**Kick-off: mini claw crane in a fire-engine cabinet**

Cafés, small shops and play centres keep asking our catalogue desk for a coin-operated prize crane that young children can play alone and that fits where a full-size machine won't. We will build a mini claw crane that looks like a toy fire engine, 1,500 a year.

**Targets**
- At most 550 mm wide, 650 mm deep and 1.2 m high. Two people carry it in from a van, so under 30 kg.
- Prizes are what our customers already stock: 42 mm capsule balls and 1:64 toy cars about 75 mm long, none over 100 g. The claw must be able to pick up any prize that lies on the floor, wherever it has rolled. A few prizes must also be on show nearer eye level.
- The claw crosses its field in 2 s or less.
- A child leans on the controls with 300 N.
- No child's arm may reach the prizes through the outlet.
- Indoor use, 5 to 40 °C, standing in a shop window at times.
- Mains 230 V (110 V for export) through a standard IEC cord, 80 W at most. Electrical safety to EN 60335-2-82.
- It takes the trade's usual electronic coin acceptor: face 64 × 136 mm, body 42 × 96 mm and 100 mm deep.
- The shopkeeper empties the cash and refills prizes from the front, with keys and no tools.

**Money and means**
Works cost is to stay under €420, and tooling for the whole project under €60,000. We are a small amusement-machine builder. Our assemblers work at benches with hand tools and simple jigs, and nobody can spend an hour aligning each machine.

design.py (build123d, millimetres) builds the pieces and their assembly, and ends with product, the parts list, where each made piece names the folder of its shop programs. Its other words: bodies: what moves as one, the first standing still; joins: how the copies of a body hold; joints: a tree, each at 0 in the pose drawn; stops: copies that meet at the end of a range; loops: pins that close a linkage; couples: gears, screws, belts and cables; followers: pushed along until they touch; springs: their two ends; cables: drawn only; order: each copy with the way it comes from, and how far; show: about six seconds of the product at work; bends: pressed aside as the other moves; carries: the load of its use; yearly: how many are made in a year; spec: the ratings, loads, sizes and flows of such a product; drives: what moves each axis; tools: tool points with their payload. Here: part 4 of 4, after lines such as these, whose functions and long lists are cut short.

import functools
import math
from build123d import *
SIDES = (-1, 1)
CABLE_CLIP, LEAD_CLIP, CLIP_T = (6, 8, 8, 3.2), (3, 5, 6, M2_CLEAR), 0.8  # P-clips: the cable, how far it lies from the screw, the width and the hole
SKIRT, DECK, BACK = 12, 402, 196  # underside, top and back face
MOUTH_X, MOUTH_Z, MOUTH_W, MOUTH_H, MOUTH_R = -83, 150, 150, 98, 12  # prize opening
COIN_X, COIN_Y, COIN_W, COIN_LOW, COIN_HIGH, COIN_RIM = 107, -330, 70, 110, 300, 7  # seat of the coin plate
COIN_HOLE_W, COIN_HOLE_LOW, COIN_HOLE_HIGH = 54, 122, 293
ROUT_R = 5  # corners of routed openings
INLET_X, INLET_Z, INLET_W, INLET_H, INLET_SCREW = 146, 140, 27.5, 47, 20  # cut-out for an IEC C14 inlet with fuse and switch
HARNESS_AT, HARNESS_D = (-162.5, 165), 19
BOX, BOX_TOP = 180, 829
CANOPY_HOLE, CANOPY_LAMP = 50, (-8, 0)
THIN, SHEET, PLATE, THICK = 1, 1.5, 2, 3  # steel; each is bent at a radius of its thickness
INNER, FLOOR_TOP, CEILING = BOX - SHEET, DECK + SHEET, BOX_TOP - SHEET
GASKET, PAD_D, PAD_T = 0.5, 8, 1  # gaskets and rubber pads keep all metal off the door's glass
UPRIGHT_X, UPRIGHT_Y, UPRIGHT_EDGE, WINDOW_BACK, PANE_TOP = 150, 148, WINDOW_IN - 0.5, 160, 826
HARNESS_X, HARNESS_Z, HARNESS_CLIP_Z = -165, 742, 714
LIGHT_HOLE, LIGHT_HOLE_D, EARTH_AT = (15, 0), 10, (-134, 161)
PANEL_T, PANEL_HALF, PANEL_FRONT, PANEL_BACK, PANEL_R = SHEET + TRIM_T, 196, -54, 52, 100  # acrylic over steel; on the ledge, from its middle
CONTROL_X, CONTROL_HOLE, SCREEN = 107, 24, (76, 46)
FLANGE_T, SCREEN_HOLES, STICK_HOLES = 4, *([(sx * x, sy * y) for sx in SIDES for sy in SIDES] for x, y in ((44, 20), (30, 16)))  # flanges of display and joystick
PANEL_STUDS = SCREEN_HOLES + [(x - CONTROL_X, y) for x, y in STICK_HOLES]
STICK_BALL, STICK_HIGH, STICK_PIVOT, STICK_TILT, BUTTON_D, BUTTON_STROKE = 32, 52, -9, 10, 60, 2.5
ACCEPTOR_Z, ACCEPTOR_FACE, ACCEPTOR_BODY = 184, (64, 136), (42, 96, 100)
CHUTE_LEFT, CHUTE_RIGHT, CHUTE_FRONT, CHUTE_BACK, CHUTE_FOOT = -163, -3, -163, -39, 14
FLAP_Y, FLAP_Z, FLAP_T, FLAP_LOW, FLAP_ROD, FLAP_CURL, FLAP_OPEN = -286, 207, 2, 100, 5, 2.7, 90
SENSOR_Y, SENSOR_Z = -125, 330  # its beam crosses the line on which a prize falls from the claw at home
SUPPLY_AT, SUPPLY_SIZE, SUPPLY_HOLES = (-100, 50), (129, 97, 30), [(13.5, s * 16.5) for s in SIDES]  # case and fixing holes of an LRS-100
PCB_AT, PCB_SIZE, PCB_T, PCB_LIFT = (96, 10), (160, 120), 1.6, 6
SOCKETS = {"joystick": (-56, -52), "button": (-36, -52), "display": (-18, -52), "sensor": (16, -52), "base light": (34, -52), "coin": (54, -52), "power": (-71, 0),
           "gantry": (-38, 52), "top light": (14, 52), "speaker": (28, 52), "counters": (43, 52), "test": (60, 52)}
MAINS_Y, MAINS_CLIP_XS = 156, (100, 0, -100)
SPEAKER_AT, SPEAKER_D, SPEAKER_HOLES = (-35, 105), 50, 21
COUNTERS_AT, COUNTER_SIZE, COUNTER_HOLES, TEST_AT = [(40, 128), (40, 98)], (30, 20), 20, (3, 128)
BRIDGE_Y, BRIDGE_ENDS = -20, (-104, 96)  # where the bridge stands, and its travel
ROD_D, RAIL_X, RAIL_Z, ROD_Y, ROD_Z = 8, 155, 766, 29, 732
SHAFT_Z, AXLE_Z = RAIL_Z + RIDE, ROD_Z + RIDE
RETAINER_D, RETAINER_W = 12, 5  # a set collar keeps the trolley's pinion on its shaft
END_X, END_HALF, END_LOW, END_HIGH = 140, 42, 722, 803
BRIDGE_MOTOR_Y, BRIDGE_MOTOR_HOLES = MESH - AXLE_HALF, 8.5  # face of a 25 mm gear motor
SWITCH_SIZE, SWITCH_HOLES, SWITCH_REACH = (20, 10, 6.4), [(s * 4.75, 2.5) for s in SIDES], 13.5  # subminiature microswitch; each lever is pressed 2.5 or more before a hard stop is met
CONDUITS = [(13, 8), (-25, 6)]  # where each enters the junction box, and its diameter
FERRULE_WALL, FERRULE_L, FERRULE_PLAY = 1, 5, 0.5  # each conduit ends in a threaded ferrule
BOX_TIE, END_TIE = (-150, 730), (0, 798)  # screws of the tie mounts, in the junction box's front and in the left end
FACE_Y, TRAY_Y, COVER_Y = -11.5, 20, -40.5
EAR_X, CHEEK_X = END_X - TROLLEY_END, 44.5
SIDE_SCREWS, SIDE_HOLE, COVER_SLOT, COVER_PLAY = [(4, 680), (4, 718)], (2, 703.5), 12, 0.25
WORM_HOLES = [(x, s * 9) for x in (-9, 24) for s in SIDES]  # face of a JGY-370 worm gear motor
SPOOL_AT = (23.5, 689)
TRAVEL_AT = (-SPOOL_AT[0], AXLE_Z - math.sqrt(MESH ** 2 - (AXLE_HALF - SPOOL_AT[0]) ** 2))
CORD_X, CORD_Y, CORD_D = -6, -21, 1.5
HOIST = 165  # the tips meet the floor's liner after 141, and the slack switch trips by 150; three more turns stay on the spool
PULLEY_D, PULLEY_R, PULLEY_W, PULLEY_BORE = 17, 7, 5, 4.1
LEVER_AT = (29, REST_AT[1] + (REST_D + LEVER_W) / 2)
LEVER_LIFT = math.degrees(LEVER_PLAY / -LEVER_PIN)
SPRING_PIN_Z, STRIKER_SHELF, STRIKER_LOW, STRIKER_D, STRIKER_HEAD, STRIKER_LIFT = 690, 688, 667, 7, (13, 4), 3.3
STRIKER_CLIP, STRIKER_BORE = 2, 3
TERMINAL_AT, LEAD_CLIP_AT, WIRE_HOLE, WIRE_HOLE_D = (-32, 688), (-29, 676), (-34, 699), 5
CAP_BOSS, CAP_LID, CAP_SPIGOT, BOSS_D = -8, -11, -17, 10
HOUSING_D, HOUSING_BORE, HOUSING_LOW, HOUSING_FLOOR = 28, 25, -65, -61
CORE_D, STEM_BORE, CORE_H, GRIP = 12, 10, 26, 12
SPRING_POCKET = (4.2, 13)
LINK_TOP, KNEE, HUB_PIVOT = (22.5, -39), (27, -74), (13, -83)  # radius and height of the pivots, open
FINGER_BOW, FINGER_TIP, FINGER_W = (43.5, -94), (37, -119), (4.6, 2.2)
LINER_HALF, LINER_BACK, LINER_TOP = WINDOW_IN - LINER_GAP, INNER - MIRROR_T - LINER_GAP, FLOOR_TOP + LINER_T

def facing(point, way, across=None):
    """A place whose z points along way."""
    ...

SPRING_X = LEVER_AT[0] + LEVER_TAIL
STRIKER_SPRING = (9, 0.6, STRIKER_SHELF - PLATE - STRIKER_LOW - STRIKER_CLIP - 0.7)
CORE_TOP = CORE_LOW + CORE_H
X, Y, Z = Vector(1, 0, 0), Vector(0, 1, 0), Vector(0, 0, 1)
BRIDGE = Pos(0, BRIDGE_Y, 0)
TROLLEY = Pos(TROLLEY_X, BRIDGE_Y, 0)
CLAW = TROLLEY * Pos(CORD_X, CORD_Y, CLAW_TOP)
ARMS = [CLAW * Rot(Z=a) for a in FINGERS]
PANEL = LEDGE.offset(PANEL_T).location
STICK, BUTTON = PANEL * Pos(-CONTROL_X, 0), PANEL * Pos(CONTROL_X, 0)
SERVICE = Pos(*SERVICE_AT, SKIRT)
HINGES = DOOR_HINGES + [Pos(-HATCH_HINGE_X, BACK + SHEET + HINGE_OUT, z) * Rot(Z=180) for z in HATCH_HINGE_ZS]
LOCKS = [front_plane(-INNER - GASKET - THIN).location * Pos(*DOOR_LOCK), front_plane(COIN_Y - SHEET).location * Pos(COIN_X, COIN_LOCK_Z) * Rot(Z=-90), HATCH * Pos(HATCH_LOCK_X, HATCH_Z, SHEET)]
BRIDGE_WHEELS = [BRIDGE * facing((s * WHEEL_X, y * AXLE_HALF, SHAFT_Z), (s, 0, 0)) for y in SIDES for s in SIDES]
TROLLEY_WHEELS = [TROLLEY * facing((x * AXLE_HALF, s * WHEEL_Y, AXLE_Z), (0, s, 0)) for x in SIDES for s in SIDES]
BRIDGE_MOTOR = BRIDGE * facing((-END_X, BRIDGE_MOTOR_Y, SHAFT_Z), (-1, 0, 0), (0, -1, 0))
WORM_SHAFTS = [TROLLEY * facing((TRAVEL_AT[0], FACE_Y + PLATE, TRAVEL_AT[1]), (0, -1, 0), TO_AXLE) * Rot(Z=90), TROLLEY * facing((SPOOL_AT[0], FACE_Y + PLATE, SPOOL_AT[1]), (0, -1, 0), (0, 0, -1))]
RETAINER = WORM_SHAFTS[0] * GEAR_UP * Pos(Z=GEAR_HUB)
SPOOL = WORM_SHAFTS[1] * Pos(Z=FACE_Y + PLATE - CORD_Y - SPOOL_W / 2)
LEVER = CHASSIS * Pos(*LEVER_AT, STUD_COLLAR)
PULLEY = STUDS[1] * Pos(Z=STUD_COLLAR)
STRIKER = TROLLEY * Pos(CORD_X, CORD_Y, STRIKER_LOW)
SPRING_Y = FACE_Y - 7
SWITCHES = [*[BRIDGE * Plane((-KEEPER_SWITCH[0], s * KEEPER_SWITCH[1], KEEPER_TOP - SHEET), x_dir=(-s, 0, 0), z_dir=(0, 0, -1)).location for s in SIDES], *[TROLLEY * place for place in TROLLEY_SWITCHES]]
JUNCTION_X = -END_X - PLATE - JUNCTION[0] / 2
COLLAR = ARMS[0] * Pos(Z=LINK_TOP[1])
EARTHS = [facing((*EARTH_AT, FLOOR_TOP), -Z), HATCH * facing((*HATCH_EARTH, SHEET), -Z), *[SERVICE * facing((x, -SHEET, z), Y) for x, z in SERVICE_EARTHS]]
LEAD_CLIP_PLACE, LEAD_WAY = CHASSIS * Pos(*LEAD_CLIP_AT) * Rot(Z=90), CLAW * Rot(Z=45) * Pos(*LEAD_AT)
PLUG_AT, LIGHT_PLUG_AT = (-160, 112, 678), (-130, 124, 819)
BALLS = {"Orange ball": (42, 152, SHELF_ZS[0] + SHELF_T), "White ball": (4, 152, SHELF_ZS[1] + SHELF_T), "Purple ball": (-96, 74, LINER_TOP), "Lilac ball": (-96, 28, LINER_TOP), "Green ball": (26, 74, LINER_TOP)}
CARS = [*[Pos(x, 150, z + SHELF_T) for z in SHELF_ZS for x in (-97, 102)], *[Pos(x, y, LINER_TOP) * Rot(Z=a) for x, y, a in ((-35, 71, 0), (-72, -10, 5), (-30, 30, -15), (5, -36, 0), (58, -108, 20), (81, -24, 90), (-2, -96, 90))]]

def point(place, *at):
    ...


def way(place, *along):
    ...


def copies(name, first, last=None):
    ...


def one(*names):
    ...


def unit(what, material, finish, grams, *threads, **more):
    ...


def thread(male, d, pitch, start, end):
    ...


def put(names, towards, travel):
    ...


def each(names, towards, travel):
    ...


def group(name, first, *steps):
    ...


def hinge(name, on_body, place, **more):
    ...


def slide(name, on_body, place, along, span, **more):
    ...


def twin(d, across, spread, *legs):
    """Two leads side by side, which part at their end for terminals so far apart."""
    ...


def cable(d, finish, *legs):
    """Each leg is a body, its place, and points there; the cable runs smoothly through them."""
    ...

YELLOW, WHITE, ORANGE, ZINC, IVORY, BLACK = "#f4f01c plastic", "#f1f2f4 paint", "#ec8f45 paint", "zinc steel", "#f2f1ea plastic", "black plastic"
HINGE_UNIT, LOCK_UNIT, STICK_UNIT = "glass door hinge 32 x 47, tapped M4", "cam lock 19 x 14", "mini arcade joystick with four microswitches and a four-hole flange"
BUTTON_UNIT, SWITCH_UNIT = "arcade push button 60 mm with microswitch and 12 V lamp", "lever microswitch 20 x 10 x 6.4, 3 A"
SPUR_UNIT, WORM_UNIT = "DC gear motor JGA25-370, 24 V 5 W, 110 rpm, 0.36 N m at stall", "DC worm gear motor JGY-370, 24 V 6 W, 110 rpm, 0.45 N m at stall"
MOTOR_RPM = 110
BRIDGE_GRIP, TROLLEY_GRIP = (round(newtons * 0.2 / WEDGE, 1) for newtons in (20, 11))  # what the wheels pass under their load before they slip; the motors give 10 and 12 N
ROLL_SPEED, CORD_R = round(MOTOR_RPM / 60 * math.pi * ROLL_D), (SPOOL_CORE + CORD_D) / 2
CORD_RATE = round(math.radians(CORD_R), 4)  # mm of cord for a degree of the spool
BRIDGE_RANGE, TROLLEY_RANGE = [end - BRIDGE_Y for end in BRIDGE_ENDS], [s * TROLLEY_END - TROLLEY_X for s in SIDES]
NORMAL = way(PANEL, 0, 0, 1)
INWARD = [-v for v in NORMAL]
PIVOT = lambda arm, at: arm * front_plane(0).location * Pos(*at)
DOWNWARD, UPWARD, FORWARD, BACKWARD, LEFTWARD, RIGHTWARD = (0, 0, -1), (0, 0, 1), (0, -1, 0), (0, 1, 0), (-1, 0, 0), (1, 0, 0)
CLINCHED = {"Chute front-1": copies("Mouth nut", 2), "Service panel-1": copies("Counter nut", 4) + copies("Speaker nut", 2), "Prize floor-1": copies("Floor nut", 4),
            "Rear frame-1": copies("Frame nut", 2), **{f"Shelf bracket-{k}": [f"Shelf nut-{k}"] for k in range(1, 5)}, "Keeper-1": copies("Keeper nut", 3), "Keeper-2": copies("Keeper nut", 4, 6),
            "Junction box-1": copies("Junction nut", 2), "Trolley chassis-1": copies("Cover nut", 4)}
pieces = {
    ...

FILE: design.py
    "Lock gasket": unit("self-adhesive U gasket for a cam lock on 5 mm glass, 0.5 thick", "PVC", "clear", 1.3), "Lock collar": unit("self-adhesive trim ring for a cam lock, 31 x 23.2", "ABS", "#25206e plastic", 0.5),
    "Hinge gasket": unit("gasket for a glass door hinge, 0.5 thick", "PVC", "clear", 0.4), "Hinge sleeve": unit("nylon shoulder washer M4, for a 6 mm hole", "PA6", IVORY, 0.2),
    "Window washer": unit("nylon washer DIN 9021 3.2 x 9 x 0.8", "PA6", IVORY, 0.05),
    "Joystick case": unit(STICK_UNIT, "ABS", BLACK, 70, thread(False, CONTROL_HOLE, 1, (0, 0, -PANEL_T), (0, 0, -PANEL_T - 3))),
    "Joystick lever": unit(STICK_UNIT, "steel", "chrome", 25, thread(True, 6, 1, (0, 0, STICK_HIGH - 22), (0, 0, STICK_HIGH - 10))),
    "Joystick bezel": unit("joystick bezel ring M24x1", "PC", "#e9c4e6 plastic", 7, thread(True, CONTROL_HOLE, 1, (0, 0, 0), (0, 0, -PANEL_T - 3))),
    "Joystick ball": unit("joystick pear top 32 mm, M6", "acrylic", "#e3cdea plastic", 26, thread(False, 6, 1, (0, 0, STICK_HIGH - 22), (0, 0, STICK_HIGH - 8))),
    "Button body": unit(BUTTON_UNIT, "PC", "#d9c2f2 plastic", 32, thread(True, CONTROL_HOLE, 2, (0, 0, 0), (0, 0, -24))),
    "Button cap": unit(BUTTON_UNIT, "PC", "#d4f4f6 plastic", 14),
    "Button nut": unit("button ring nut M24x2", "ABS", BLACK, 3, thread(False, CONTROL_HOLE, 2, (0, 0, 0), (0, 0, 7))),
    "Display": unit("LCD module 76 x 46, two-wire serial, 5 V 0.3 W", "glass", "#8f93f5 plastic", 45),
    "Coin acceptor": unit("electronic coin acceptor, face 64 x 136, 12 V 0.6 W", "ABS", "chrome", 300),
    "Power supply": unit("enclosed power supply LRS-100-24 with terminal cover, 110 to 230 V in, 24 V 4.5 A out", "aluminium", "aluminium", 340, *[thread(False, 3, 0.5, (*hole, 0), (*hole, 4)) for hole in SUPPLY_HOLES]),
    "Mains inlet": unit("IEC C14 inlet with 2 A slow fuse, rocker switch, 6.3 mm tabs and insulating boot, 250 V", "PA6 V0", BLACK, 35),
    "Loudspeaker": unit("loudspeaker 50 mm, 32 ohm 1 W", "steel", "blackened steel", 55),
    "Counter": unit("six-digit impulse counter 12 V 1.5 W", "ABS", BLACK, 40),
    "Test button": unit("push button switch 7 mm, 1 A", "ABS", "red plastic", 3, thread(True, 7, 0.75, (0, 0, 0), (0, 0, 6))),
    "Test button nut": unit("panel nut M7x0.75", "steel", ZINC, 0.6, thread(False, 7, 0.75, (0, 0, 0), (0, 0, 1.8))),
    "Prize sensor": unit("infrared reflex sensor M12, range set to 130 mm, 5 V 0.1 W", "ABS", BLACK, 18, thread(True, 12, 1, (0, 0, 0), (0, 0, -7))),
    "Sensor nut": unit("sensor nut M12x1", "brass", "chrome", 4, thread(False, 12, 1, (0, 0, 0), (0, 0, 4))),
    "Light strip": unit("self-adhesive LED strip 220 mm, 24 V 3 W", "silicone", "white plastic", 8),
    "Canopy lamp": unit("self-adhesive LED dome lamp 26 mm, 24 V 1.5 W", "PC", "white plastic", 12),
    "Lever anchor": unit("grooved pin with neck DIN 1469 2 x 8", "steel", "steel", 0.2), "Spring pin": unit("grooved pin with neck DIN 1469 2 x 12", "steel", "steel", 0.3),
    **{f"{name} bushing": unit(f"cable bushing for a {hole} mm hole", "PA6", finish, round(hole / 30, 1))
       for name, hole, finish in (("Wire", WIRE_HOLE_D, BLACK), ("Lamp", LIGHT_HOLE_D, IVORY), ("Floor", HARNESS_D, IVORY))},
    "Lead bushing": unit("strain relief bushing for a 5 mm hole, gripping a 3 mm lead", "PA6", BLACK, 0.2), "Upright edging": unit("self-adhesive grommet strip for 1.5 mm sheet", "PA6", IVORY, 0.2),
    "Cable clip": unit("nylon P-clip, a clamp for a 6 mm cable", "PA6", IVORY, 0.3), "Lead clip": unit("nylon P-clip, a clamp for a 3 mm cable", "PA6", BLACK, 0.1), "Tie mount": unit("screw-on cable tie mount 8 x 6", "PA6", IVORY, 0.2),
    **{f"{name} ferrule": unit(f"end ferrule M{d + 2}x0.75 for a spring conduit of {d} mm", "brass", "chrome", d / 4, thread(True, d + 2, 0.75, (0, 0, 0), (0, 0, -FERRULE_L))) for name, (_, d) in zip(("Large", "Small"), CONDUITS)},
    **{f"{name} ferrule nut": unit(f"panel nut M{d + 2}x0.75", "brass", "chrome", d / 5, thread(False, d + 2, 0.75, (0, 0, 0), (0, 0, 2.5))) for name, (_, d) in zip(("Large", "Small"), CONDUITS)},
    "Lever rest": unit("spacer sleeve 6 x 3.2 x 5", "steel", ZINC, 0.8), "Striker sleeve": unit("spacer sleeve 12 x 10 x 13", "aluminium", "aluminium", 1.2),
    "Pole washer": unit("brass washer DIN 125 2.7 x 6 x 0.5", "brass", "brass", 0.1), "Seat washer": unit("brass shim ring DIN 988 10 x 16 x 1", "brass", "brass", 1),
    "Stem bush": unit("dry-running plastic flanged plain bearing 10 x 11 x 4.4, flange 15 x 0.5", "PA6-GF30", BLACK, 0.2),
    "Pinion retainer": unit("set collar 6 x 12 x 5, tapped M3", "steel", "blackened steel", 3.1, thread(False, 3, 0.5, (RETAINER_D / 2, 0, RETAINER_W / 2), (3, 0, RETAINER_W / 2))),
    "Dowel": unit("beech dowel 8 x 25", "beech", "beech", 0.9),
    "Board spacer": unit("nylon spacer 6 x 3.2 x 6", "PA6", IVORY, 0.2),
    "Bush": unit("flanged plain bearing 6 x 8 x 4", "sintered bronze", "brass", 1), "Lever bush": unit("plain bearing 4 x 6 x 5", "sintered bronze", "brass", 0.6),
    "Belt": unit("round polyurethane belt 2 x 180", "TPU", "#3fae9a plastic", 0.7),
    "Bridge motor": unit(SPUR_UNIT, "steel", ZINC, 85, *[thread(False, 3, 0.5, (0, s * BRIDGE_MOTOR_HOLES, 0), (0, s * BRIDGE_MOTOR_HOLES, -5)) for s in SIDES]),
    "Bridge motor shaft": unit(SPUR_UNIT, "steel", "steel", 2.5),
    "Worm motor": unit(WORM_UNIT, "zinc", ZINC, 155, *[thread(False, 3, 0.5, (*hole, 0), (*hole, -6)) for hole in WORM_HOLES]),
    "Worm motor shaft": unit(WORM_UNIT, "steel", "steel", 8),
    "Limit switch": unit(SWITCH_UNIT, "PBT-GF30", BLACK, 2), "Switch leaf": unit(SWITCH_UNIT, "stainless spring steel 301", "stainless steel", 0.2, flexible=True),
    "Terminal block": unit("terminal block 16 x 12, three ways, 3 A", "PA6", IVORY, 3),
    "Coil": unit("solenoid coil on a bobbin, 24 V 20 W at 25% duty, with a 90 C thermal cut-out wound in", "copper", "copper", 76),
    "Gantry plug": unit("keyed inline plug and socket, 15 poles", "PA6", "#4a4658 plastic", 14), "Light plug": unit("keyed inline plug and socket, 2 poles", "PA6", IVORY, 1.5),
    **{name: unit("prize ball 42 mm", "PP", f"{colour} plastic", 12, prop=True) for name, colour in zip(BALLS, ("#f79a4a", "#eef6fa", "#b765e0", "#d5a6f2", "#c4e25a"))},
    "Toy car": unit("prize toy car, 1:64", "zinc", "#8c9fd6 paint", 30, prop=True),
}


def switch_parts(k):
    return [f"Limit switch-{k}", f"Switch leaf-{k}", *copies("Switch screw", 2 * k - 1, 2 * k)]


CAMS = ["Door cam-1", *copies("Lock cam", 2)]
bodies = {
    "frame": ["Base shell-1"],
    "bridge": [*one("Left end", "Right end", "Bridge motor", "Junction box", "Terminal block", "Terminal screw"), *copies("Bridge rod", 2), *copies("Rod screw", 4), *copies("Bush", 4), *copies("Belt", 2), *copies("Motor screw", 2),
               *copies("Keeper", 2), *copies("Keeper screw", 6), *copies("Keeper nut", 6), *copies("Junction screw", 2), *copies("Junction nut", 2), *switch_parts(1), *switch_parts(2),
               *one("Large ferrule", "Large ferrule nut", "Small ferrule", "Small ferrule nut"), *copies("Tie mount", 2), *copies("Mount screw", 2)],
    "bridge drive": ["Bridge shaft-1", "Wheel-1", "Wheel-2", "Axle gear-1"], "bridge idler": ["Bridge shaft-2", "Wheel-3", "Wheel-4"], "bridge rotor": one("Bridge motor shaft", "Bridge pinion"),
    "trolley": [*one("Trolley chassis", "Trolley back", "Trolley cover", "Pivot stud", "Stud clip", "Lever pin", "Spring pin", "Wire bushing", "Lever spring", "Striker spring"), *copies("Cover screw", 4), *copies("Bush", 5, 8), "Belt-3", *copies("Worm motor", 2),
                *copies("Motor screw", 3, 8), *copies("Cover nut", 4), *one("Lever rest", "Rest screw"), "Terminal block-2", "Terminal screw-2", *[part for k in range(3, 7) for part in switch_parts(k)],
                *copies("Trolley pillar", 2), *copies("Pillar washer", 4), *copies("Pillar screw", 4), "Small ferrule-2", "Small ferrule nut-2", *one("Lead clip", "Lead clip screw")],
    "trolley drive": ["Trolley axle-1", "Wheel-5", "Wheel-6", "Axle gear-2"], "trolley idler": ["Trolley axle-2", "Wheel-7", "Wheel-8"], "trolley rotor": one("Worm motor shaft", "Trolley pinion", "Pinion retainer", "Retainer screw"),
    "spool": ["Worm motor shaft-2", "Spool-1", "Spool screw-1"], "slack lever": ["Slack lever-1", "Lever bush-1", "Pivot stud-2", "Stud clip-2", "Lever anchor-1"], "pulley": ["Pulley-1"], "striker": one("Striker", "Striker clip", "Striker sleeve"),
    "hoist": [*one("Claw housing", "Claw cap", "Coil", "Claw spring", "Pole washer", "Seat washer", "Stem bush", "Claw collar", "Collar screw", "Lead bushing"), *copies("Cap screw", 2)],
    "grip": [*one("Plunger", "Claw hub", "Hub screw"), *copies("Hub rivet", 3)],
    **{f"finger {k}": [f"Finger-{k}"] for k in (1, 2, 3)}, **{f"link {k}": copies("Link", 2 * k - 1, 2 * k) + copies("Link rivet", 2 * k - 1, 2 * k) for k in (1, 2, 3)},
    "door": [*one("Door", "Lock plate", "Lock body", "Lock gasket", "Lock nut"), *copies("Hinge leaf", 2), *copies("Hinge gasket", 2), *copies("Hinge sleeve", 4), *copies("Door hinge screw", 5, 8)],
    "hatch": ["Hatch-1", "Lock body-3", "Lock nut-3", "Earth stud-2", "Earth nut-2", *copies("Hinge leaf", 3, 4), *copies("Hatch leaf screw", 4)],
    **{name: [f"Lock barrel-{k}", CAMS[k - 1], f"Cam washer-{k}", f"Cam screw-{k}"] for k, name in enumerate(("door lock", "coin lock", "hatch lock"), 1)},
    "flap": ["Prize flap-1"], "joystick": one("Joystick lever", "Joystick ball"), "button": ["Button cap-1"],
}

joins = [
    *[[name, "Base shell-1", "press"] for name in copies("Deck insert", 5)],  # they are melted in
    *[[name, "Bottom board-1", "glue"] for name in copies("Foot", 4) + copies("Dowel", 4)],
    *[[name, sheet, "press"] for sheet, names in CLINCHED.items() for name in names],
    *[[f"Earth stud-{k}", sheet, "press"] for k, sheet in enumerate(one("Prize floor", "Hatch", "Service panel", "Service panel"), 1)], *[[name, "Control panel-1", "press"] for name in copies("Panel stud", len(PANEL_STUDS))],
    # Cable bushings snap in by barbs of their own
    *[[a, b, "press"] for a, b in zip(one("Floor bushing", "Lamp bushing", "Wire bushing", "Lead bushing"), one("Prize floor", "Top frame", "Trolley chassis", "Claw cap"))],
    # Tack and stitch welds
    *[[a, b, "weld"] for a in one("Chute left", "Chute right") for b in one("Chute ramp", "Chute front", "Prize bin")], ["Coin box side-1", "Coin box-1", "weld"], ["Rear frame-1", "Prize floor-1", "weld"],
    *[[a, b, "weld"] for a in one("Left upright", "Right upright") for b in one("Rear frame", "Prize floor")],
    *[[f"Shelf bracket-{k}", "Left upright-1" if k % 2 else "Right upright-1", "weld"] for k in range(1, 5)], *[[name, "Top frame-1", "weld"] for name in copies("Rail hanger", 4)],
    # Double-sided tape
    ["Mirror-1", "Rear frame-1", "glue"], ["Light strip-1", "Bottom board-1", "glue"], *[[name, "Top frame-1", "glue"] for name in ("Light strip-2", "Light strip-3", "Canopy lamp-1")],
    ["Door pad-1", "Prize floor-1", "glue"], ["Door pad-2", "Rail hanger-1", "glue"], ["Lock gasket-1", "Door-1", "glue"], ["Lock collar-1", "Coin plate-1", "glue"], ["Upright edging-1", "Left upright-1", "glue"],
    # The drives' fits; wheels and axle gears sit on knurls, pinions on flats
    *[[f"Bush-{k + 1}", one("Left end", "Right end", "Trolley chassis", "Trolley back")[k // 2], "press"] for k in range(8)],
    *[[f"Wheel-{k + 1}", (copies("Bridge shaft", 2) + copies("Trolley axle", 2))[k // 2], "press"] for k in range(8)],
    ["Axle gear-1", "Bridge shaft-1", "press"], ["Axle gear-2", "Trolley axle-1", "press"], ["Bridge pinion-1", "Bridge motor shaft-1", "press"], ["Trolley pinion-1", "Worm motor shaft-1", "press"],
    *[[name, "Trolley chassis-1", "press"] for name in one("Pivot stud", "Lever pin", "Spring pin")], *[[name, "Slack lever-1", "press"] for name in ("Lever bush-1", "Pivot stud-2", "Lever anchor-1")],
    ["Stem bush-1", "Claw housing-1", "press"],
    # The claw's rivets are set in the outer links and forks, and the part between turns on them
    *[[f"Link rivet-{2 * k + a}", f"Link-{2 * k + b}", "stake"] for k in range(3) for a in (1, 2) for b in (1, 2)], *[[name, "Claw hub-1", "stake"] for name in copies("Hub rivet", 3)],
    # What only lies there
    ["Coin box-1", "Bottom board-1", "rests"], ["Floor liner-1", "Prize floor-1", "rests"], *[[f"{name}-1", under, "rests"] for name, under in zip(BALLS, ["Shelf-1", "Shelf-2"] + 3 * ["Floor liner-1"])],
    *[[f"Toy car-{k + 1}", f"Shelf-{k // 2 + 1}" if k < 4 else "Floor liner-1", "rests"] for k in range(len(CARS))],
]

joints = [
    slide("bridge", "frame", Pos(-RAIL_X, BRIDGE_Y, RAIL_Z), BACKWARD, BRIDGE_RANGE),
    hinge("bridge drive", "bridge", BRIDGE_WHEELS[0]), hinge("bridge idler", "bridge", BRIDGE_WHEELS[2]), hinge("bridge rotor", "bridge", BRIDGE_MOTOR),
    slide("trolley", "bridge", TROLLEY * Pos(0, -ROD_Y, ROD_Z), RIGHTWARD, TROLLEY_RANGE),
    hinge("trolley drive", "trolley", TROLLEY_WHEELS[0]), hinge("trolley idler", "trolley", TROLLEY_WHEELS[2]), hinge("trolley rotor", "trolley", WORM_SHAFTS[0]),
    # The claw is lowered anywhere, and the slack switch stops it on what lies there; over the drop hole the controller times it out at the end of its range
    hinge("spool", "trolley", SPOOL * Rot(X=180), range=[math.ceil(-STRIKER_LIFT / CORD_RATE), math.ceil(HOIST / CORD_RATE)]), hinge("slack lever", "trolley", LEVER, range=[-round(LEVER_LIFT, 1), 0], holds_by="load"), hinge("pulley", "slack lever", PULLEY),
    slide("striker", "trolley", STRIKER, UPWARD, (0, STRIKER_LIFT)),
    {"name": "hoist", "type": "cord", "on": "trolley", "moves": "hoist", "at": point(TROLLEY, CORD_X, CORD_Y, LEVER_AT[1]), "axis": list(DOWNWARD), "range": [-STRIKER_LIFT, HOIST + 1]},
    slide("grip", "hoist", CLAW * Pos(Z=HOUSING_LOW), UPWARD, (0, GRIP)),
    *[hinge(f"finger {k}", "grip", PIVOT(arm, HUB_PIVOT)) for k, arm in enumerate(ARMS, 1)], *[hinge(f"link {k}", "hoist", PIVOT(arm, LINK_TOP)) for k, arm in enumerate(ARMS, 1)],
    hinge("door", "frame", HINGES[0], range=[0, 110], after={"door lock": 90}, holds_by="hand"), hinge("hatch", "frame", HINGES[2], range=[0, 110], after={"hatch lock": 90}, holds_by="hand"),
    # A lock's pins hold its barrel once the key is out; the keys are left out
    *[hinge(name, body, place, range=[0, 180 if name == "coin lock" else 90], holds_by=[f"Lock body-{k}", f"Lock barrel-{k}"]) for k, (name, body, place) in enumerate(zip(("door lock", "coin lock", "hatch lock"), ("door", "frame", "hatch"), LOCKS), 1)],
    hinge("flap", "frame", facing((MOUTH_X, FLAP_Y, FLAP_Z), X), range=[0, FLAP_OPEN], holds_by="hand"),
    # Joystick and button return by springs inside them, and the stick is free to spin
    {"name": "joystick", "type": "ball", "on": "frame", "moves": "joystick", "at": point(STICK, 0, 0, STICK_PIVOT - 5), "axis": NORMAL, "range": [-STICK_TILT, STICK_TILT], "holds_by": one("Joystick case", "Joystick lever")},
    slide("button", "frame", BUTTON, INWARD, (0, BUTTON_STROKE), holds_by=one("Button body", "Button cap")),
]

# Supply rails
#   Mains, 110 to 230 V, 1 A: inlet with its 2 A fuse and switch, by a sheathed three-core cable to the power supply. The cable is wired and clipped on the bench, and plugs onto the inlet's tabs through the hatch.
#   Earth: from the inlet to the supply and to the service panel's lower stud; the leads of prize floor and hatch end on its upper stud, behind the hatch. Each screw of the supply takes one wire.
#   24 V, 4.5 A, from the power supply through a 4 A fuse on the main board: three motors (0.25 A each, 0.65 A stalled), the coil (0.85 A), three light strips and the canopy's lamp (0.45 A).
#   12 V, 1 A, from a converter on the main board: coin acceptor, counters, button lamp.
#   5 V, 0.5 A, from a second converter: controller, display, prize sensor, loudspeaker.
# Drivers and inputs
#   Bridge, trolley and spool motors: a DRV8871 bridge each, limited to 0.43 A; by the gantry harness, the first conduit and, for the trolley, the second.
#   The controller never runs the spool motor together with either of the others, which keeps stalled motors within 80 W at the inlet.
#   Coil: a MOSFET with its diode, pulsed for three levels of grip and on for 4 s in a play of 20 s or more; by the same way, and the coiled lead. The coil's own cut-out opens if it is left on.
#   Front, rear, left, right, top and slack switches: six inputs with one return, in the same harness.
#   The harness has 15 cores of 0.14 mm2 and 1 mm, which lie loose in the conduits; 11 run uncut to the trolley. One terminal block joins the front and rear switches and the return, the other the coiled lead and the return.
#   Joystick, button, coin pulse, prize sensor and test button: inputs, each by its own lead. Lights, lamp, counters and loudspeaker: a MOSFET each.
#   There is no stop button and no brake output: the mains switch cuts the drives, and the spool's worm holds the claw.
RED, BLUE, GREY, EARTH, CONDUIT = "red rubber", "blue rubber", "#b9bcc4 rubber", "#7dbb2e rubber", "stainless steel"


def fixed(*spots):
    return ("frame", Pos(), *spots)


def from_socket(name, lane=None):
    """Up from a plug; given a lane, on beside the board to the left, which keeps the coin box's way clear."""
    x, y = PCB_AT[0] + SOCKETS[name][0], PCB_AT[1] + SOCKETS[name][1]
    aside = [] if lane is None else [(x - 12, lane, SKIRT + 36), (22, lane, SKIRT + 42)]
    return fixed((x, y, SKIRT + PCB_LIFT + PCB_T), (x, y, SKIRT + 28), *aside)


def from_terminal(k):
    """Out from under the supply's cover; the terminals count from the back."""
    y = SUPPLY_AT[1] + 28 - 9.5 * k
    return [(TERMINAL_X - out, y, TERMINAL_Z + up) for out, up in ((0, 0), (6, 4), (15, 8), (19, 24))]


def to_earth(k):
    return point(EARTHS[k], 0, 0, 24), point(EARTHS[k], 0, 0, 10)


def coils(start, end, turns, radius=3.6):
    """Points along the turns of a coiled lead."""
    axis = Plane(start, z_dir=Vector(end) - Vector(start))
    length, steps = (Vector(end) - Vector(start)).length, 4 * turns
    return [tuple(axis.from_local_coords((radius * math.cos(k * math.pi / 2), radius * math.sin(k * math.pi / 2), length * k / steps))) for k in range(steps + 1)]


def pins(k):
    return point(SWITCHES[k], 0, -2, SWITCH_SIZE[2] / 2)


TERMINAL_X, TERMINAL_Z = SUPPLY_AT[0] - SUPPLY_SIZE[0] / 2 + 7, SKIRT + 16
MAINS_Z = SKIRT + CLIP_T + CABLE_CLIP[0] / 2
MAINS_RUN = [(INLET_X, 162, INLET_Z - 3), (151, 143, 120), (164, 130, 86), (165, 134, 52), (153, 147, 28), (134, 154.5, 17.5),
             *[(x + step, MAINS_Y, MAINS_Z) for x in MAINS_CLIP_XS for step in (14, 0, -14)], (-142, 152, 19), (-166, 134, 33), (-176, 108, 52), (-177, 90, 58)]
POST_TOP, LOOP_Y = (HARNESS_X, 163, HARNESS_Z - 22), UPRIGHT_Y - CLIP_T - CABLE_CLIP[0] / 2
FORK, ENTRY = (JUNCTION_X, CONDUITS[0][0], END_LOW + 9), (FERRULE_L - CHEEK_X + 0.5, *SIDE_HOLE)  # where the cores leave the conduits
TO_NOTCH = [from_socket("gantry"), fixed((30, 58, 62), (4, 56, 100), (-4, 62, 220), (-120, 135, 310), *[(HARNESS_X, POST_TOP[1], z) for z in (375, 420, 700)], POST_TOP)]
TO_PLUG = fixed(*[(HARNESS_X, LOOP_Y, HARNESS_CLIP_Z + z) for z in (7, 0, -5)], (-163, 140.5, 699.5), (-160.5, 131, 692.3), PLUG_AT)
CONDUIT_BEND = 3 * CONDUITS[1][1]
TO_BRIDGE = [fixed(PLUG_AT, (-160, 92, 663)), ("bridge", BRIDGE, (-156, 80, 643), (-152, 50, 619), (-151, 34, 607), (-153, 17, 609), (-154, 10, 632), *[(JUNCTION_X, CONDUITS[0][0], z) for z in (690, END_LOW - 3, END_LOW + FERRULE_L)])]
TO_TROLLEY = [("bridge", BRIDGE, *[(JUNCTION_X, CONDUITS[1][0], END_LOW + z) for z in (FERRULE_L, -2)], (-152, -32, 706), (-150, -56, 697), (-148, -80, 684), (-146, -90, 662), (-144, -78, 637)),
              ("trolley", TROLLEY, (-66, -49, 626), (-65, -24, 635), (-64.5, -11, 658),
               *[(-CHEEK_X - 2 - CONDUIT_BEND * math.sin(a), SIDE_HOLE[0], SIDE_HOLE[1] - CONDUIT_BEND * (1 - math.cos(a))) for a in map(math.radians, (90, 45, 0))], (FERRULE_L - 1 - CHEEK_X, *SIDE_HOLE))]
cables = [
    # The hoist's cord: from the spool over the pulley, and down through the striker
    cable(CORD_D, "#e8e4d8 plastic", ("trolley", TROLLEY, (SPOOL_AT[0] - CORD_R, CORD_Y, SPOOL_AT[1] - 1), (CORD_X + 2 * PULLEY_R + 0.5, CORD_Y, LEVER_AT[1] - 2),
                                      *[(CORD_X + PULLEY_R * (1 + math.cos(a)), CORD_Y, LEVER_AT[1] + PULLEY_R * math.sin(a)) for a in map(math.radians, (30, 60, 90, 120, 150, 180))])),
    cable(CORD_D, "#e8e4d8 plastic", ("trolley", TROLLEY, (CORD_X, CORD_Y, LEVER_AT[1])), ("hoist", CLAW, (0, 0, -4))),
    # Mains: the sheath, and live, neutral and earth in it; the earth leads; then 24 V and its return
    cable(CABLE_CLIP[0], "black rubber", fixed(*MAINS_RUN)),
    *[cable(2.2, colour, fixed((INLET_X + 7 * k - 7, BACK - 22, INLET_Z), *MAINS_RUN, *from_terminal(k)[2::-1])) for k, colour in enumerate(("#8a4b22 rubber", BLUE, EARTH))],
    cable(2.5, EARTH, fixed((INLET_X + 7, BACK - 22, INLET_Z), (INLET_X - 4, 158, INLET_Z - 30), (105, 156, 52), (20, 158, 48), *to_earth(2))),
    cable(2.5, EARTH, fixed(*to_earth(3)[::-1], (-108, 168, 190), (-128, 161, 320), *to_earth(0))),
    cable(2.5, EARTH, fixed(*to_earth(3)[::-1], (-92, 168, 120), (-78, 160, 78), (-62, 160, 96)), ("hatch", Pos(), *to_earth(1))),
    *[cable(2.5, colour, fixed(*from_terminal(4 + k), (-120, 24 - 6 * k, 68), (-10, 12 - 4 * k, 68),
                               (PCB_AT[0] + SOCKETS["power"][0], PCB_AT[1] + 2 - 4 * k, 48), (PCB_AT[0] + SOCKETS["power"][0], PCB_AT[1] + 2 - 4 * k, SKIRT + PCB_LIFT + PCB_T))) for k, colour in enumerate(("black rubber", RED))],
    # Controls, coin acceptor, sensor, service panel and lights
    cable(4, GREY, from_socket("joystick", -50), fixed((8, -56, 80), (8, -70, 200), (14, -200, 270), (8, -262, 280), (-50, -272, 281), (-82, -273, 282)), ("frame", STICK, (15, 0, -PANEL_T - 32))),
    cable(4, GREY, from_socket("button", -55), fixed((12, -62, 80), (13, -76, 200), (70, -190, 270), (98, -252, 264)), ("frame", BUTTON, (0, 0, -44))),
    cable(3.5, GREY, from_socket("display", -60), fixed((8, -67, 80), (8, -82, 210), (40, -200, 295), (10, -262, 300)), ("frame", PANEL, (0, 0, -PANEL_T - FLANGE_T))),
    cable(3.5, GREY, from_socket("coin"), fixed((180, -60, 80), (180, -90, 190), (135, -170, 208), (COIN_X, -205, 210), (COIN_X, COIN_Y - SHEET + ACCEPTOR_BODY[2], 210))),
    cable(3.5, "black rubber", from_socket("sensor", -65), fixed((12, -72, 80), (16, -88, 250), (62, SENSOR_Y, SENSOR_Z - 5), (CHUTE_RIGHT + THIN + 38, SENSOR_Y, SENSOR_Z))),
    *twin(1.6, X, 5, from_socket("base light"), fixed((110, -66, 42), (50, -66, 36), (28, -72, SKIRT + 2.5))),
    *twin(1.6, X, 12, from_socket("speaker", 76), fixed((-55, 100, 80), (-92, 102, 108)), ("frame", SERVICE, (SPEAKER_AT[0], -SHEET - 23, SPEAKER_AT[1]))),
    *[lead for x, z in COUNTERS_AT for lead in twin(1.6, X, 10, from_socket("counters", 80), fixed((0, 76, SKIRT + z - 25), (-18, 82, SKIRT + z)), ("frame", SERVICE, (x, -45, z)))],
    *twin(1.6, X, 5, from_socket("test", 84), fixed((-45, 86, 90), (-58, 108, 136)), ("frame", SERVICE, (TEST_AT[0], -SHEET - 12, TEST_AT[1]))),
    *twin(1.5, X + Y, 1.5, from_socket("top light", 72), fixed((4, 68, 80), (0, 74, 220), (-110, 150, 330), (-159.5, 168, 380), (-159.5, 168, 420), (-158, 168, 790), (-155, 165, 819), (-140, 154, 821), (-130, 138, 819), LIGHT_PLUG_AT)),
    *twin(1.5, X + Y, 5, fixed(LIGHT_PLUG_AT, (-130, 111, 819), (-122, 102, 820), (-108, 105, CEILING - 2.5))),
    *twin(1.5, X + Y, 5, fixed((-108, 105, CEILING - 2.5), (-122, 80, 820), (-122, -110, 820), (-108, -135, CEILING - 2.5))),
    *twin(1.5, Y, 5, fixed((-108, 105, CEILING - 2.5), (-100, 80, 819), (0, 22, 817), (*LIGHT_HOLE, 824), (*LIGHT_HOLE, 836), (CANOPY_LAMP[0] + 13, 0, BOX_TOP + 16))),
    # Gantry harness up the left upright; its bare cores loop through the notch, and go on from the clip through the two spring conduits
    cable(6.5, GREY, *TO_NOTCH), cable(CABLE_CLIP[0], GREY, TO_PLUG),
    *[cable(2.2, colour, *TO_NOTCH, fixed(*[(HARNESS_X + 2.3 * (k - 1.5), 152 + 11 * math.cos(a), HARNESS_Z - 6 + 11 * math.sin(a)) for a in map(math.radians, (0, 45, 90, 135, 180))]), TO_PLUG)
      for k, colour in enumerate((BLUE, "white rubber", "#f0c828 rubber", RED))],
    cable(CONDUITS[0][1], CONDUIT, *TO_BRIDGE), cable(4.6, GREY, *TO_BRIDGE, ("bridge", BRIDGE, FORK)),
    cable(CONDUITS[1][1], CONDUIT, *TO_TROLLEY), cable(4, GREY, ("bridge", BRIDGE, FORK, (JUNCTION_X - 3, 4, END_LOW + 18), (JUNCTION_X - 3, -15, END_LOW + 18)), *TO_TROLLEY, ("trolley", TROLLEY, ENTRY)),
    # On the bridge; a spiral wrap holds the switches' leads
    cable(2, GREY, ("bridge", BRIDGE, FORK, (JUNCTION_X + 2, 6, END_LOW + 15), (JUNCTION_X + 2, -2, END_LOW + 11.5))),
    *twin(1, Y, 16, ("bridge", BRIDGE, FORK, (-149, 17, 742), (-147, 28, 749), (-147, 46, 748), (-141, 48, 764), (-133, 44, 786), (-132, 24, 798), (-132.5, 2, END_TIE[1]), (-118, -4, 797), (-88, -4, 796), (-78, -4, 788), (-END_X + 55, BRIDGE_MOTOR_Y, SHAFT_Z))),
    *[lead for k, s in enumerate(SIDES) for lead in twin(1, X, 16, ("bridge", BRIDGE, (JUNCTION_X, -6 + 4 * s, END_LOW + 11), (-158, 6 * s, 751), (-158, 20 * s, 752)), ("bridge", Pos(), pins(k)))],
    cable(3.6, "#e6e6dc plastic", ("bridge", BRIDGE, *coils((-159, -24, 751.5), (-159, 24, 751.5), 12, 5.2))),
    # In the trolley
    *twin(1, Z, 8, ("trolley", TROLLEY, ENTRY, (-34, 7, 703.8), (-26, 13.5, 704.5), (-15, 15.5, 707), (30, 16.8, 707), (40.5, 12, 711), (38.5, 4, TRAVEL_AT[1]))),
    *twin(1, Y, 12, ("trolley", TROLLEY, ENTRY, (-37, 7, 703.5), (-39, 12.5, 701), (-40.5, 11, 694), (-38.5, 4, SPOOL_AT[1]))),
    cable(2.8, BLUE, ("trolley", TROLLEY, ENTRY, (-35, -2, 703.5), (WIRE_HOLE[0], FACE_Y + 3, WIRE_HOLE[1]), (WIRE_HOLE[0], FACE_Y - 4, WIRE_HOLE[1]), (-36, FACE_Y - 12, 698), (-37, FACE_Y - 10, TERMINAL_AT[1] + 4))),
    *twin(1, Z, 16, ("trolley", TROLLEY, ENTRY, (-37, 8, 703.8), (-40, 11.5, 707), (-40.5, 9, 716), (-40.5, 8, 738), (-36, 0, 752)), ("trolley", Pos(), pins(2))),
    *twin(1, Z, 16, ("trolley", TROLLEY, ENTRY, (-37, 9, 703.8), (-40, 13.5, 707), (-40.5, 12, 716), (-40.5, 11, 740), (-34, 8, 755), (-20, 6, 759), (20, 5, 759), (31, 2, 756)), ("trolley", Pos(), pins(3))),
    *twin(1, X, 16, ("trolley", TROLLEY, (-27, FACE_Y - 10, TERMINAL_AT[1] + 4), (-24, -24, 699), (-19, -21, 707.5)), ("trolley", Pos(), pins(4))),
    *twin(1, X, 16, ("trolley", TROLLEY, (-27, FACE_Y - 10, TERMINAL_AT[1] - 4), (-22, -26, 695), (-14, -22, 714), (-12, -21.5, 734), (-3, -17, 744), (12, -16, 745)), ("trolley", Pos(), pins(5))),
    # Coiled lead to the claw, gripped at both ends
    cable(LEAD_CLIP[0], "black rubber", ("trolley", TROLLEY, (-35, FACE_Y - 10, TERMINAL_AT[1] - 4), (-34.5, FACE_Y - 7, 681.5)), ("trolley", LEAD_CLIP_PLACE, *[(x, LEAD_CLIP[1], CLIP_T + LEAD_CLIP[0] / 2) for x in (4.5, 2, -2, -4.5)]),
          ("trolley", TROLLEY, (-35, -9, 667), *coils((-36, 4, 664), (-36, 4, 604), 15)),
          ("hoist", CLAW, (-24, 22, -70), *coils((-17, 21, -62), (-14, 17, -10), 13), (-11, 12, -2)), ("hoist", LEAD_WAY, (0, 2, -1.5), (0, 0, -5), (0, 0, CAP_BOSS), (0, 0, CAP_SPIGOT))),
]

PRIZES = [f"{name}-1" for name in BALLS] + copies("Toy car", len(CARS))


def lock_steps(k, out):
    inside = [-v for v in out]
    return [put([f"Lock body-{k}", f"Lock barrel-{k}"], out, 30), *each([f"Lock nut-{k}", CAMS[k - 1], f"Cam washer-{k}", f"Cam screw-{k}"], inside, 25)]


def clinched(sheet, towards):
    """A sheet gets its nuts before it is built in."""
    return group(sheet, sheet, put(CLINCHED[sheet], towards, 45))


def switch_steps(k, out):
    return [put(switch_parts(k)[:2], out, 25), put(switch_parts(k)[2:], out, 15)]


order = [
    {"put": ["Base shell-1"]}, put(copies("Deck insert", 5), UPWARD, 15),
    *[step for k, s in enumerate(SIDES, 1) for step in (put([f"Rear disc-{k}", f"Front disc-{k}"], (s, 0, 0), 20), put(copies("Disc screw", 6 * k - 5, 6 * k), (s, 0, 0), 20))],
    put("Mains inlet-1", BACKWARD, 40), put(copies("Inlet screw", 2), BACKWARD, 20),
    group("hatch", "Hatch-1", *[put([f"Hinge leaf-{k}", f"Hinge post-{k}"], BACKWARD, 20) for k in (3, 4)], put(copies("Hatch leaf screw", 4), FORWARD, 15),
          put("Earth stud-2", BACKWARD, 15), put("Earth nut-2", FORWARD, 15)),
    put(copies("Hinge packer", 2), BACKWARD, 15), put("@hatch", BACKWARD, 30), *[{"put": names, "path": [[0, -60, 0], [0, 0, -260]]} for names in (copies("Hinge washer", 5, 8), copies("Hatch post screw", 4))], *lock_steps(3, BACKWARD),
    clinched("Chute front-1", BACKWARD),
    group("chute", "Chute left-1", *each(["Chute ramp-1", "Prize bin-1", "@Chute front-1", "Chute right-1"], RIGHTWARD, 30),
          {"put": ["Prize flap-1"], "turn": {"at": [MOUTH_X, FLAP_Y, FLAP_Z], "axis": list(RIGHTWARD), "angle": FLAP_OPEN - 10}, "path": [[0, 3, -45], [0, -140, 0]]}, put("Flap rod-1", LEFTWARD, 180), put(copies("Flap clip", 2), UPWARD, 40),
          put("Prize sensor-1", RIGHTWARD, 20), put("Sensor nut-1", LEFTWARD, 15)),
    group("service", "Service panel-1", put(copies("Counter nut", 4), FORWARD, 30), put(copies("Speaker nut", 2), BACKWARD, 15), put(copies("Earth stud", 3, 4), FORWARD, 30), put(copies("Earth nut", 3, 4), BACKWARD, 15),
          put("Loudspeaker-1", FORWARD, 20), put(copies("Speaker screw", 2), FORWARD, 30), put(copies("Counter", 2), BACKWARD, 55), put(copies("Counter screw", 4), BACKWARD, 15),
          put("Test button-1", FORWARD, 20), put("Test button nut-1", BACKWARD, 20)),
    group("tray", "Bottom board-1", put(copies("Foot", 4), DOWNWARD, 10), put(copies("Dowel", 4), UPWARD, 15), put("Power supply-1", UPWARD, 20), put(copies("Supply screw", 2), DOWNWARD, 20), put(copies("Board spacer", 6), UPWARD, 15), put("Main board-1", UPWARD, 30),
          put(copies("Spacer screw", 6), UPWARD, 25), put(copies("Cable clip", 3), UPWARD, 15), put(copies("Clip screw", 3), UPWARD, 20), put("Light strip-1", UPWARD, 15),
          put("@service", UPWARD, 40), put(copies("Service screw", 2), UPWARD, 20), put("@chute", UPWARD, 40), put(copies("Chute screw", 4), UPWARD, 20)),
    put("@tray", DOWNWARD, 420), put(copies("Board screw", 8), DOWNWARD, 30), put("Prize mouth-1", FORWARD, 80), put(copies("Mouth screw", 2), FORWARD, 80),
    group("coin box", "Coin box-1", put("Coin box side-1", RIGHTWARD, 15)), {"put": ["@coin box"], "path": [[0, 0, COIN_HOLE_LOW + ROUT_R - SKIRT], [0, -230, 0]]},
    group("coin door", "Coin plate-1", put("Coin acceptor-1", FORWARD, 120), put(copies("Acceptor screw", 4), FORWARD, 30), put(copies("Acceptor nut", 4), BACKWARD, 15), put("Lock collar-1", FORWARD, 15)),
    {"put": ["@coin door"], "turn": {"at": [COIN_X, COIN_Y, COIN_LOW], "axis": list(RIGHTWARD), "angle": 10}, "path": [[0, -7, 11], [0, -150, 0]]}, *lock_steps(2, FORWARD),
    group("controls", "Control panel-1", put(copies("Panel stud", len(PANEL_STUDS)), NORMAL, 15), put("Display-1", INWARD, 15), put(one("Joystick case", "Joystick lever"), INWARD, 60), put(copies("Panel nut", len(PANEL_STUDS)), INWARD, 40),
          put("Control plate-1", NORMAL, 60), put("Joystick bezel-1", NORMAL, 60), put("Joystick ball-1", NORMAL, 50), put(one("Button body", "Button cap"), NORMAL, 55), put("Button nut-1", INWARD, 50)),
    put("@controls", NORMAL, 100), put(copies("Plate screw", 6), NORMAL, 20),
    clinched("Rear frame-1", FORWARD), *[clinched(name, DOWNWARD) for name in copies("Shelf bracket", 4)],
    # Box, chute and top frame are welded and painted before bushings, nuts on studs or other fittings go on
    group("box", "Prize floor-1", put("Earth stud-1", UPWARD, 15), put(copies("Floor nut", 2), BACKWARD, 15), put("Floor nut-3", FORWARD, 15), put("Floor nut-4", LEFTWARD, 15), put("@Rear frame-1", BACKWARD, 80), put(one("Left upright", "Right upright"), UPWARD, 440),
          *each(["@Shelf bracket-1", "@Shelf bracket-3"], RIGHTWARD, 30), *each(["@Shelf bracket-2", "@Shelf bracket-4"], LEFTWARD, 30),
          put("Floor bushing-1", UPWARD, 440), *each(["Upright edging-1", "Cable clip-4", "Tie screw-1", "Door pad-1"], FORWARD, 40), put("Earth nut-1", DOWNWARD, 15)),
    put("@box", UPWARD, 30), put(copies("Deck screw", 5), UPWARD, 20), put("Mirror-1", UPWARD, 440),
    put("Fence-1", UPWARD, 80), put("Fence screw-1", BACKWARD, 15), put("Fence screw-2", RIGHTWARD, 15),
    # The liner comes down over the fence with its front raised, slides back under the shelf brackets, and is laid flat
    {"put": ["Floor liner-1"], "turn": {"at": [0, LINER_BACK, FLOOR_TOP + 31], "axis": list(LEFTWARD), "angle": 8}, "path": [[0, 0, 34], [0, -55, 8], [0, 0, 400]]},
    *[step for k in (1, 2) for step in ({"put": [f"Shelf-{k}"], "path": [[0, 0, 2], [0, -370, 0]]}, {"put": copies("Shelf screw", 2 * k - 1, 2 * k), "path": [[0, 0, 30], [0, -360, 0]]})],
    *[{"put": [name], "path": [[0, 0, 45 if k in (0, 1, 5, 6, 7, 8) else 65], [0, -360, 0]]} for k, name in enumerate(PRIZES)], {"put": ["Gantry plug-1"], "path": [[0, -40, 0], [0, 0, 200]]},
    put(one("Left window", "Right window"), UPWARD, 440), put(copies("Window washer", 2), FORWARD, 20), put(copies("Window screw", 2), FORWARD, 20),
    group("door", "Door-1", *each(one("Lock gasket", "Lock plate"), LEFTWARD, 55), put(copies("Hinge gasket", 2), FORWARD, 15), *[put([f"Hinge leaf-{k}", f"Hinge post-{k}"], FORWARD, 20) for k in (1, 2)],
          put(copies("Hinge sleeve", 4), BACKWARD, 20), put(copies("Door hinge screw", 5, 8), BACKWARD, 20)),
    put(copies("Hinge packer", 3, 4), FORWARD, 15), put("@door", FORWARD, 40), put(copies("Hinge washer", 4), BACKWARD, 20), put(copies("Door hinge screw", 4), BACKWARD, 20), *lock_steps(1, FORWARD),
    group("trolley", "Trolley chassis-1", put(copies("Cover nut", 2), RIGHTWARD, 15), put(copies("Cover nut", 3, 4), LEFTWARD, 15), put("Small ferrule-2", LEFTWARD, 15), put("Small ferrule nut-2", RIGHTWARD, 15),
          put(copies("Bush", 5, 6), BACKWARD, 15), put(one("Pivot stud", "Lever pin", "Spring pin", "Wire bushing"), FORWARD, 20), *switch_steps(3, BACKWARD), *switch_steps(4, BACKWARD),
          *[put([f"Worm motor-{k}", f"Worm motor shaft-{k}"], BACKWARD, 40) for k in (1, 2)], put(copies("Motor screw", 3, 8), FORWARD, 20),
          # The pinion is pressed on while the gearbox's back still lies bare on the anvil
          *each(one("Trolley pinion", "Pinion retainer"), FORWARD, 30), put("Retainer screw-1", way(RETAINER, 1, 0, 0), 30), put(copies("Trolley axle", 2), BACKWARD, 50),
          put(copies("Trolley pillar", 2), BACKWARD, 30), put(copies("Pillar washer", 2), FORWARD, 15), put(copies("Pillar screw", 2), FORWARD, 20),
          group("trolley back", "Trolley back-1", put(copies("Bush", 7, 8), FORWARD, 30)), put("@trolley back", BACKWARD, 50), put(copies("Pillar washer", 3, 4), BACKWARD, 15), put(copies("Pillar screw", 3, 4), BACKWARD, 20),
          put("Striker-1", UPWARD, 23) | {"path": [[0, 0, 22], [0, -30, 0]]}, *each(one("Striker spring", "Striker sleeve"), DOWNWARD, 25), put("Striker clip-1", LEFTWARD, 15), *each(one("Lever rest", "Rest screw"), FORWARD, 25),
          *switch_steps(5, FORWARD), *switch_steps(6, FORWARD), *each(["Terminal block-2", "Terminal screw-2", "Lead clip-1", "Lead clip screw-1"], FORWARD, 20), put("Axle gear-2", FORWARD, 35),
          put("Spool-1", FORWARD, 30), put("Spool screw-1", DOWNWARD, 25),
          group("lever", "Slack lever-1", put(["Lever bush-1", "Pivot stud-2", "Lever anchor-1"], FORWARD, 15), put("Pulley-1", FORWARD, 15), put("Stud clip-2", LEFTWARD, 15)),
          put("@lever", FORWARD, 30), put("Stud clip-1", LEFTWARD, 8) | {"path": [[-8, 0, 0], [0, -30, 0]]}, put("Lever spring-1", FORWARD, 25),
          put(["Wheel-5", "Wheel-7"], FORWARD, 25), put(["Wheel-6", "Wheel-8"], BACKWARD, 25), {"put": ["Belt-3"], "in_place": "wound"},
          put("Trolley cover-1", FORWARD, 70), put(copies("Cover screw", 2), LEFTWARD, 15), put(copies("Cover screw", 3, 4), RIGHTWARD, 15)),
    clinched("Keeper-2", RIGHTWARD), group("left keeper", "Keeper-1", put(copies("Keeper nut", 3), LEFTWARD, 30), *switch_steps(1, DOWNWARD), *switch_steps(2, DOWNWARD)),
    group("junction", "Junction box-1", {"put": copies("Junction nut", 2), "path": [[-4, 0, 0], [0, 0, 25]]}, put(one("Large ferrule", "Small ferrule"), DOWNWARD, 15), put(one("Large ferrule nut", "Small ferrule nut"), UPWARD, 25),
          *each(one("Terminal block", "Terminal screw", "Tie mount"), UPWARD, 25), put("Mount screw-1", FORWARD, 15)),
    group("right end", "Right end-1", put(copies("Bush", 3, 4), LEFTWARD, 15), put("@Keeper-2", RIGHTWARD, 15), put(copies("Keeper screw", 4, 6), LEFTWARD, 15)),
    group("bridge", "Left end-1", put(copies("Bush", 2), RIGHTWARD, 15), put(one("Bridge motor", "Bridge motor shaft"), RIGHTWARD, 25), put(copies("Motor screw", 2), LEFTWARD, 20), put("Tie mount-2", UPWARD, 15), put("Mount screw-2", LEFTWARD, 15),
          put(copies("Bridge rod", 2), RIGHTWARD, 15), put(copies("Rod screw", 2), LEFTWARD, 20), put("@left keeper", LEFTWARD, 30), put(copies("Keeper screw", 3), RIGHTWARD, 15),
          put("@junction", LEFTWARD, 30), put(copies("Junction screw", 2), RIGHTWARD, 15), put("@trolley", RIGHTWARD, 280), put(copies("Bridge shaft", 2), RIGHTWARD, 40), put("@right end", RIGHTWARD, 40), put(copies("Rod screw", 3, 4), RIGHTWARD, 30),
          put("Axle gear-1", LEFTWARD, 30), put("Bridge pinion-1", LEFTWARD, 30), put(["Wheel-1", "Wheel-3"], LEFTWARD, 25), put(["Wheel-2", "Wheel-4"], RIGHTWARD, 25), {"put": copies("Belt", 2), "in_place": "wound"},
          put(copies("Rail", 2), BACKWARD, 260), put(["Rail stop-1", "Rail stop-3"], FORWARD, 40), put(["Rail stop-2", "Rail stop-4"], BACKWARD, 20), put(copies("Stop screw", 4), DOWNWARD, 15)),
    group("claw", "Claw housing-1", *each(one("Stem bush", "Seat washer", "Plunger"), UPWARD, 80), put("Coil-1", UPWARD, 60), *each(one("Claw spring", "Pole washer"), UPWARD, 50), *each(one("Claw cap", "Lead bushing"), UPWARD, 30),
          *[put(f"Cap screw-{k}", (s, s, 0), 15) for k, s in enumerate(SIDES, 1)], put("Claw collar-1", DOWNWARD, 60), put("Collar screw-1", way(COLLAR, -1, 0, 0), 15), put("Claw hub-1", DOWNWARD, 15), put("Hub screw-1", DOWNWARD, 25),
          *[step for k, arm in enumerate(ARMS, 1) for step in (put(f"Finger-{k}", way(arm, 1, 0, 0), 30), put(f"Hub rivet-{k}", way(arm, 0, -1, 0), 15), put(f"Link-{2 * k - 1}", way(arm, 1, -1, 0), 20), put(f"Link-{2 * k}", way(arm, 1, 1, 0), 20),
                                                               put(copies("Link rivet", 2 * k - 1, 2 * k), way(arm, 0, -1, 0), 15))]),
    group("roof", "Top frame-1", put(copies("Rail hanger", 4), DOWNWARD, 50), put(copies("Light strip", 2, 3), DOWNWARD, 50), put(one("Canopy lamp", "Lamp bushing"), UPWARD, 15), put("Canopy-1", UPWARD, 50), put(copies("Canopy screw", 4), DOWNWARD, 50),
          put(one("Eye panel", "Crest"), FORWARD, 45), put(copies("Emblem screw", 6), FORWARD, 45), put("Wing-1", LEFTWARD, 15), put(copies("Emblem screw", 7, 8), LEFTWARD, 20), put("Wing-2", RIGHTWARD, 15), put(copies("Emblem screw", 9, 10), RIGHTWARD, 20),
          put("@bridge", DOWNWARD, 70), put(copies("Rail screw", 2), FORWARD, 25), put(copies("Rail screw", 3, 4), BACKWARD, 50), put("Door pad-2", FORWARD, 15), put("@claw", DOWNWARD, 30), put("Light plug-1", DOWNWARD, 30)),
    # The roof comes down with the windows in the middle of their slots, and its screws draw it forward
    {"put": ["@roof"], "path": [[0, PAD_T / 2, 0], [0, 0, 300]]}, put(copies("Top screw", 2), BACKWARD, 15), put(copies("Window washer", 3, 4), FORWARD, 20), put(copies("Window screw", 3, 4), FORWARD, 20),
]

product = {
    "name": "Mini claw crane",
    "yearly": 1500,
    "pieces": pieces,
    "bodies": bodies,
    "joins": joins,
    "joints": joints,
    "stops": [{"joint": "bridge", "at": BRIDGE_RANGE[0], "between": ["Keeper-1", "Rail stop-1"]}, {"joint": "bridge", "at": BRIDGE_RANGE[1], "between": ["Keeper-1", "Rail stop-2"]},
              {"joint": "trolley", "at": TROLLEY_RANGE[0], "between": ["Trolley chassis-1", "Left end-1"]}, {"joint": "trolley", "at": TROLLEY_RANGE[1], "between": ["Trolley chassis-1", "Right end-1"]},
              {"joint": "grip", "at": 0, "between": ["Plunger-1", "Seat washer-1"]}, {"joint": "grip", "at": GRIP, "between": ["Plunger-1", "Pole washer-1"]},
              {"joint": "striker", "at": 0, "between": ["Striker-1", "Trolley chassis-1"]}, {"joint": "striker", "at": STRIKER_LIFT, "between": ["Striker sleeve-1", "Trolley chassis-1"]},
              {"joint": "slack lever", "at": 0, "between": ["Slack lever-1", "Lever rest-1"]}, {"joint": "slack lever", "at": -round(LEVER_LIFT, 1), "between": ["Slack lever-1", "Lever pin-1"]},
              {"joint": "door", "at": 0, "between": ["Door-1", "Door pad-2"]}, {"joint": "hatch", "at": 0, "between": ["Hatch-1", "Base shell-1"]}, {"joint": "flap", "at": 0, "between": ["Prize flap-1", "Prize mouth-1"]},
              {"joint": "flap", "at": FLAP_OPEN, "between": ["Prize flap-1", "Chute ramp-1"]},
              {"joint": "button", "at": BUTTON_STROKE, "between": ["Button cap-1", "Button body-1"]}],
    "loops": [{"between": [f"link {k}", f"finger {k}"], "at": point(PIVOT(arm, KNEE)), "axis": way(arm, 0, -1, 0)} for k, arm in enumerate(ARMS, 1)],

    "couples": [{"follows": "bridge drive", "drive": "bridge", "between": ["Wheel-1", "Rail-1"], "friction": True},
                {"follows": "bridge idler", "drive": "bridge drive", "between": ["Wheel-3", "Wheel-1"], "belt": "Belt-1"},
                {"follows": "bridge rotor", "drive": "bridge drive", "ratio": -1, "between": ["Bridge pinion-1", "Axle gear-1"]},
                {"follows": "trolley drive", "drive": "trolley", "between": ["Wheel-5", "Bridge rod-1"], "friction": True},
                {"follows": "trolley idler", "drive": "trolley drive", "between": ["Wheel-8", "Wheel-6"], "belt": "Belt-3"},
                {"follows": "trolley rotor", "drive": "trolley drive", "ratio": -1, "between": ["Trolley pinion-1", "Axle gear-2"]},
                {"follows": "hoist", "drive": "spool", "ratio": CORD_RATE, "drum": "Spool-1"}],
    "followers": [{"joint": "striker", "between": ["Striker-1", "Claw cap-1"], "toward": -1}],
    "bends": [[f"Switch leaf-{k}", other] for k, other in enumerate(["Rail stop-1", "Rail stop-2", "Left end-1", "Right end-1", "Striker-1", "Slack lever-1"], 1)],
    "springs": [{"copy": "Striker spring-1", "from": ["striker", point(STRIKER, 0, 0, STRIKER_CLIP + 0.7)], "to": ["trolley", point(STRIKER, 0, 0, STRIKER_CLIP + 0.7 + STRIKER_SPRING[2])]},
                {"copy": "Lever spring-1", "from": ["trolley", point(TROLLEY, SPRING_X, SPRING_Y, SPRING_PIN_Z + 1)], "to": ["slack lever", point(TROLLEY, SPRING_X, SPRING_Y, LEVER_AT[1] - 1)]},
                {"copy": "Claw spring-1", "from": ["grip", point(CLAW, 0, 0, CORE_TOP - SPRING_POCKET[1])], "to": ["hoist", point(CLAW, 0, 0, CORE_TOP + GRIP)]}],
    "drives": [{"joint": "bridge", "by": one("Bridge motor", "Bridge motor shaft"), "rated": 0.75 * BRIDGE_GRIP, "peak": BRIDGE_GRIP, "speed": ROLL_SPEED},
               {"joint": "trolley", "by": one("Worm motor", "Worm motor shaft"), "rated": round(0.75 * TROLLEY_GRIP, 1), "peak": TROLLEY_GRIP, "speed": ROLL_SPEED},
               # The peak is that of the driver's current limit. There is no brake: the worm locks itself
               {"joint": "spool", "by": ["Worm motor-2", "Worm motor shaft-2"], "rated": 0.15, "peak": 0.28, "speed": MOTOR_RPM * 6, "brake": True},
               # At 1550 ampere-turns the cone pulls 8 N open, 11 N half shut and 14 N shut, for one part of the time in four; closing on the floor takes 3 to 5 N
               {"joint": "grip", "by": one("Coil", "Plunger"), "rated": 8, "peak": 12, "speed": 80}],
    "tools": [{"on": "Claw hub-1", "at": point(CLAW, 0, 0, FINGER_TIP[1] + 10), "payload_kg": 0.1}],
    "carries": [{"on": ["Control plate-1"], "newtons": 300}],  # a child leans on the ledge
    "cables": cables,
    "order": order,
    "show": [{"light": True, "seconds": 0.2}, {"move": {"joystick.tilt": 8, "bridge": 30, "trolley": 125}, "seconds": 1.2}, {"move": {"joystick.tilt": 0, "button": BUTTON_STROKE}, "seconds": 0.2},
             {"move": {"button": 0, "spool": 780}, "seconds": 1.2}, {"move": {"grip": GRIP}, "seconds": 0.3}, {"move": {"spool": 0}, "seconds": 1.2},
             {"move": {"bridge": -70, "trolley": 0}, "seconds": 1.3}, {"move": {"grip": 0}, "seconds": 0.3}, {"move": {"flap": 45}, "seconds": 0.3}, {"move": {"flap": 0, "bridge": 0, "trolley": 0}, "seconds": 0.7}],
    "spec": {"size": [470, 560, 1000], "grams": 27000, "volts": 230, "watts": 80},
}
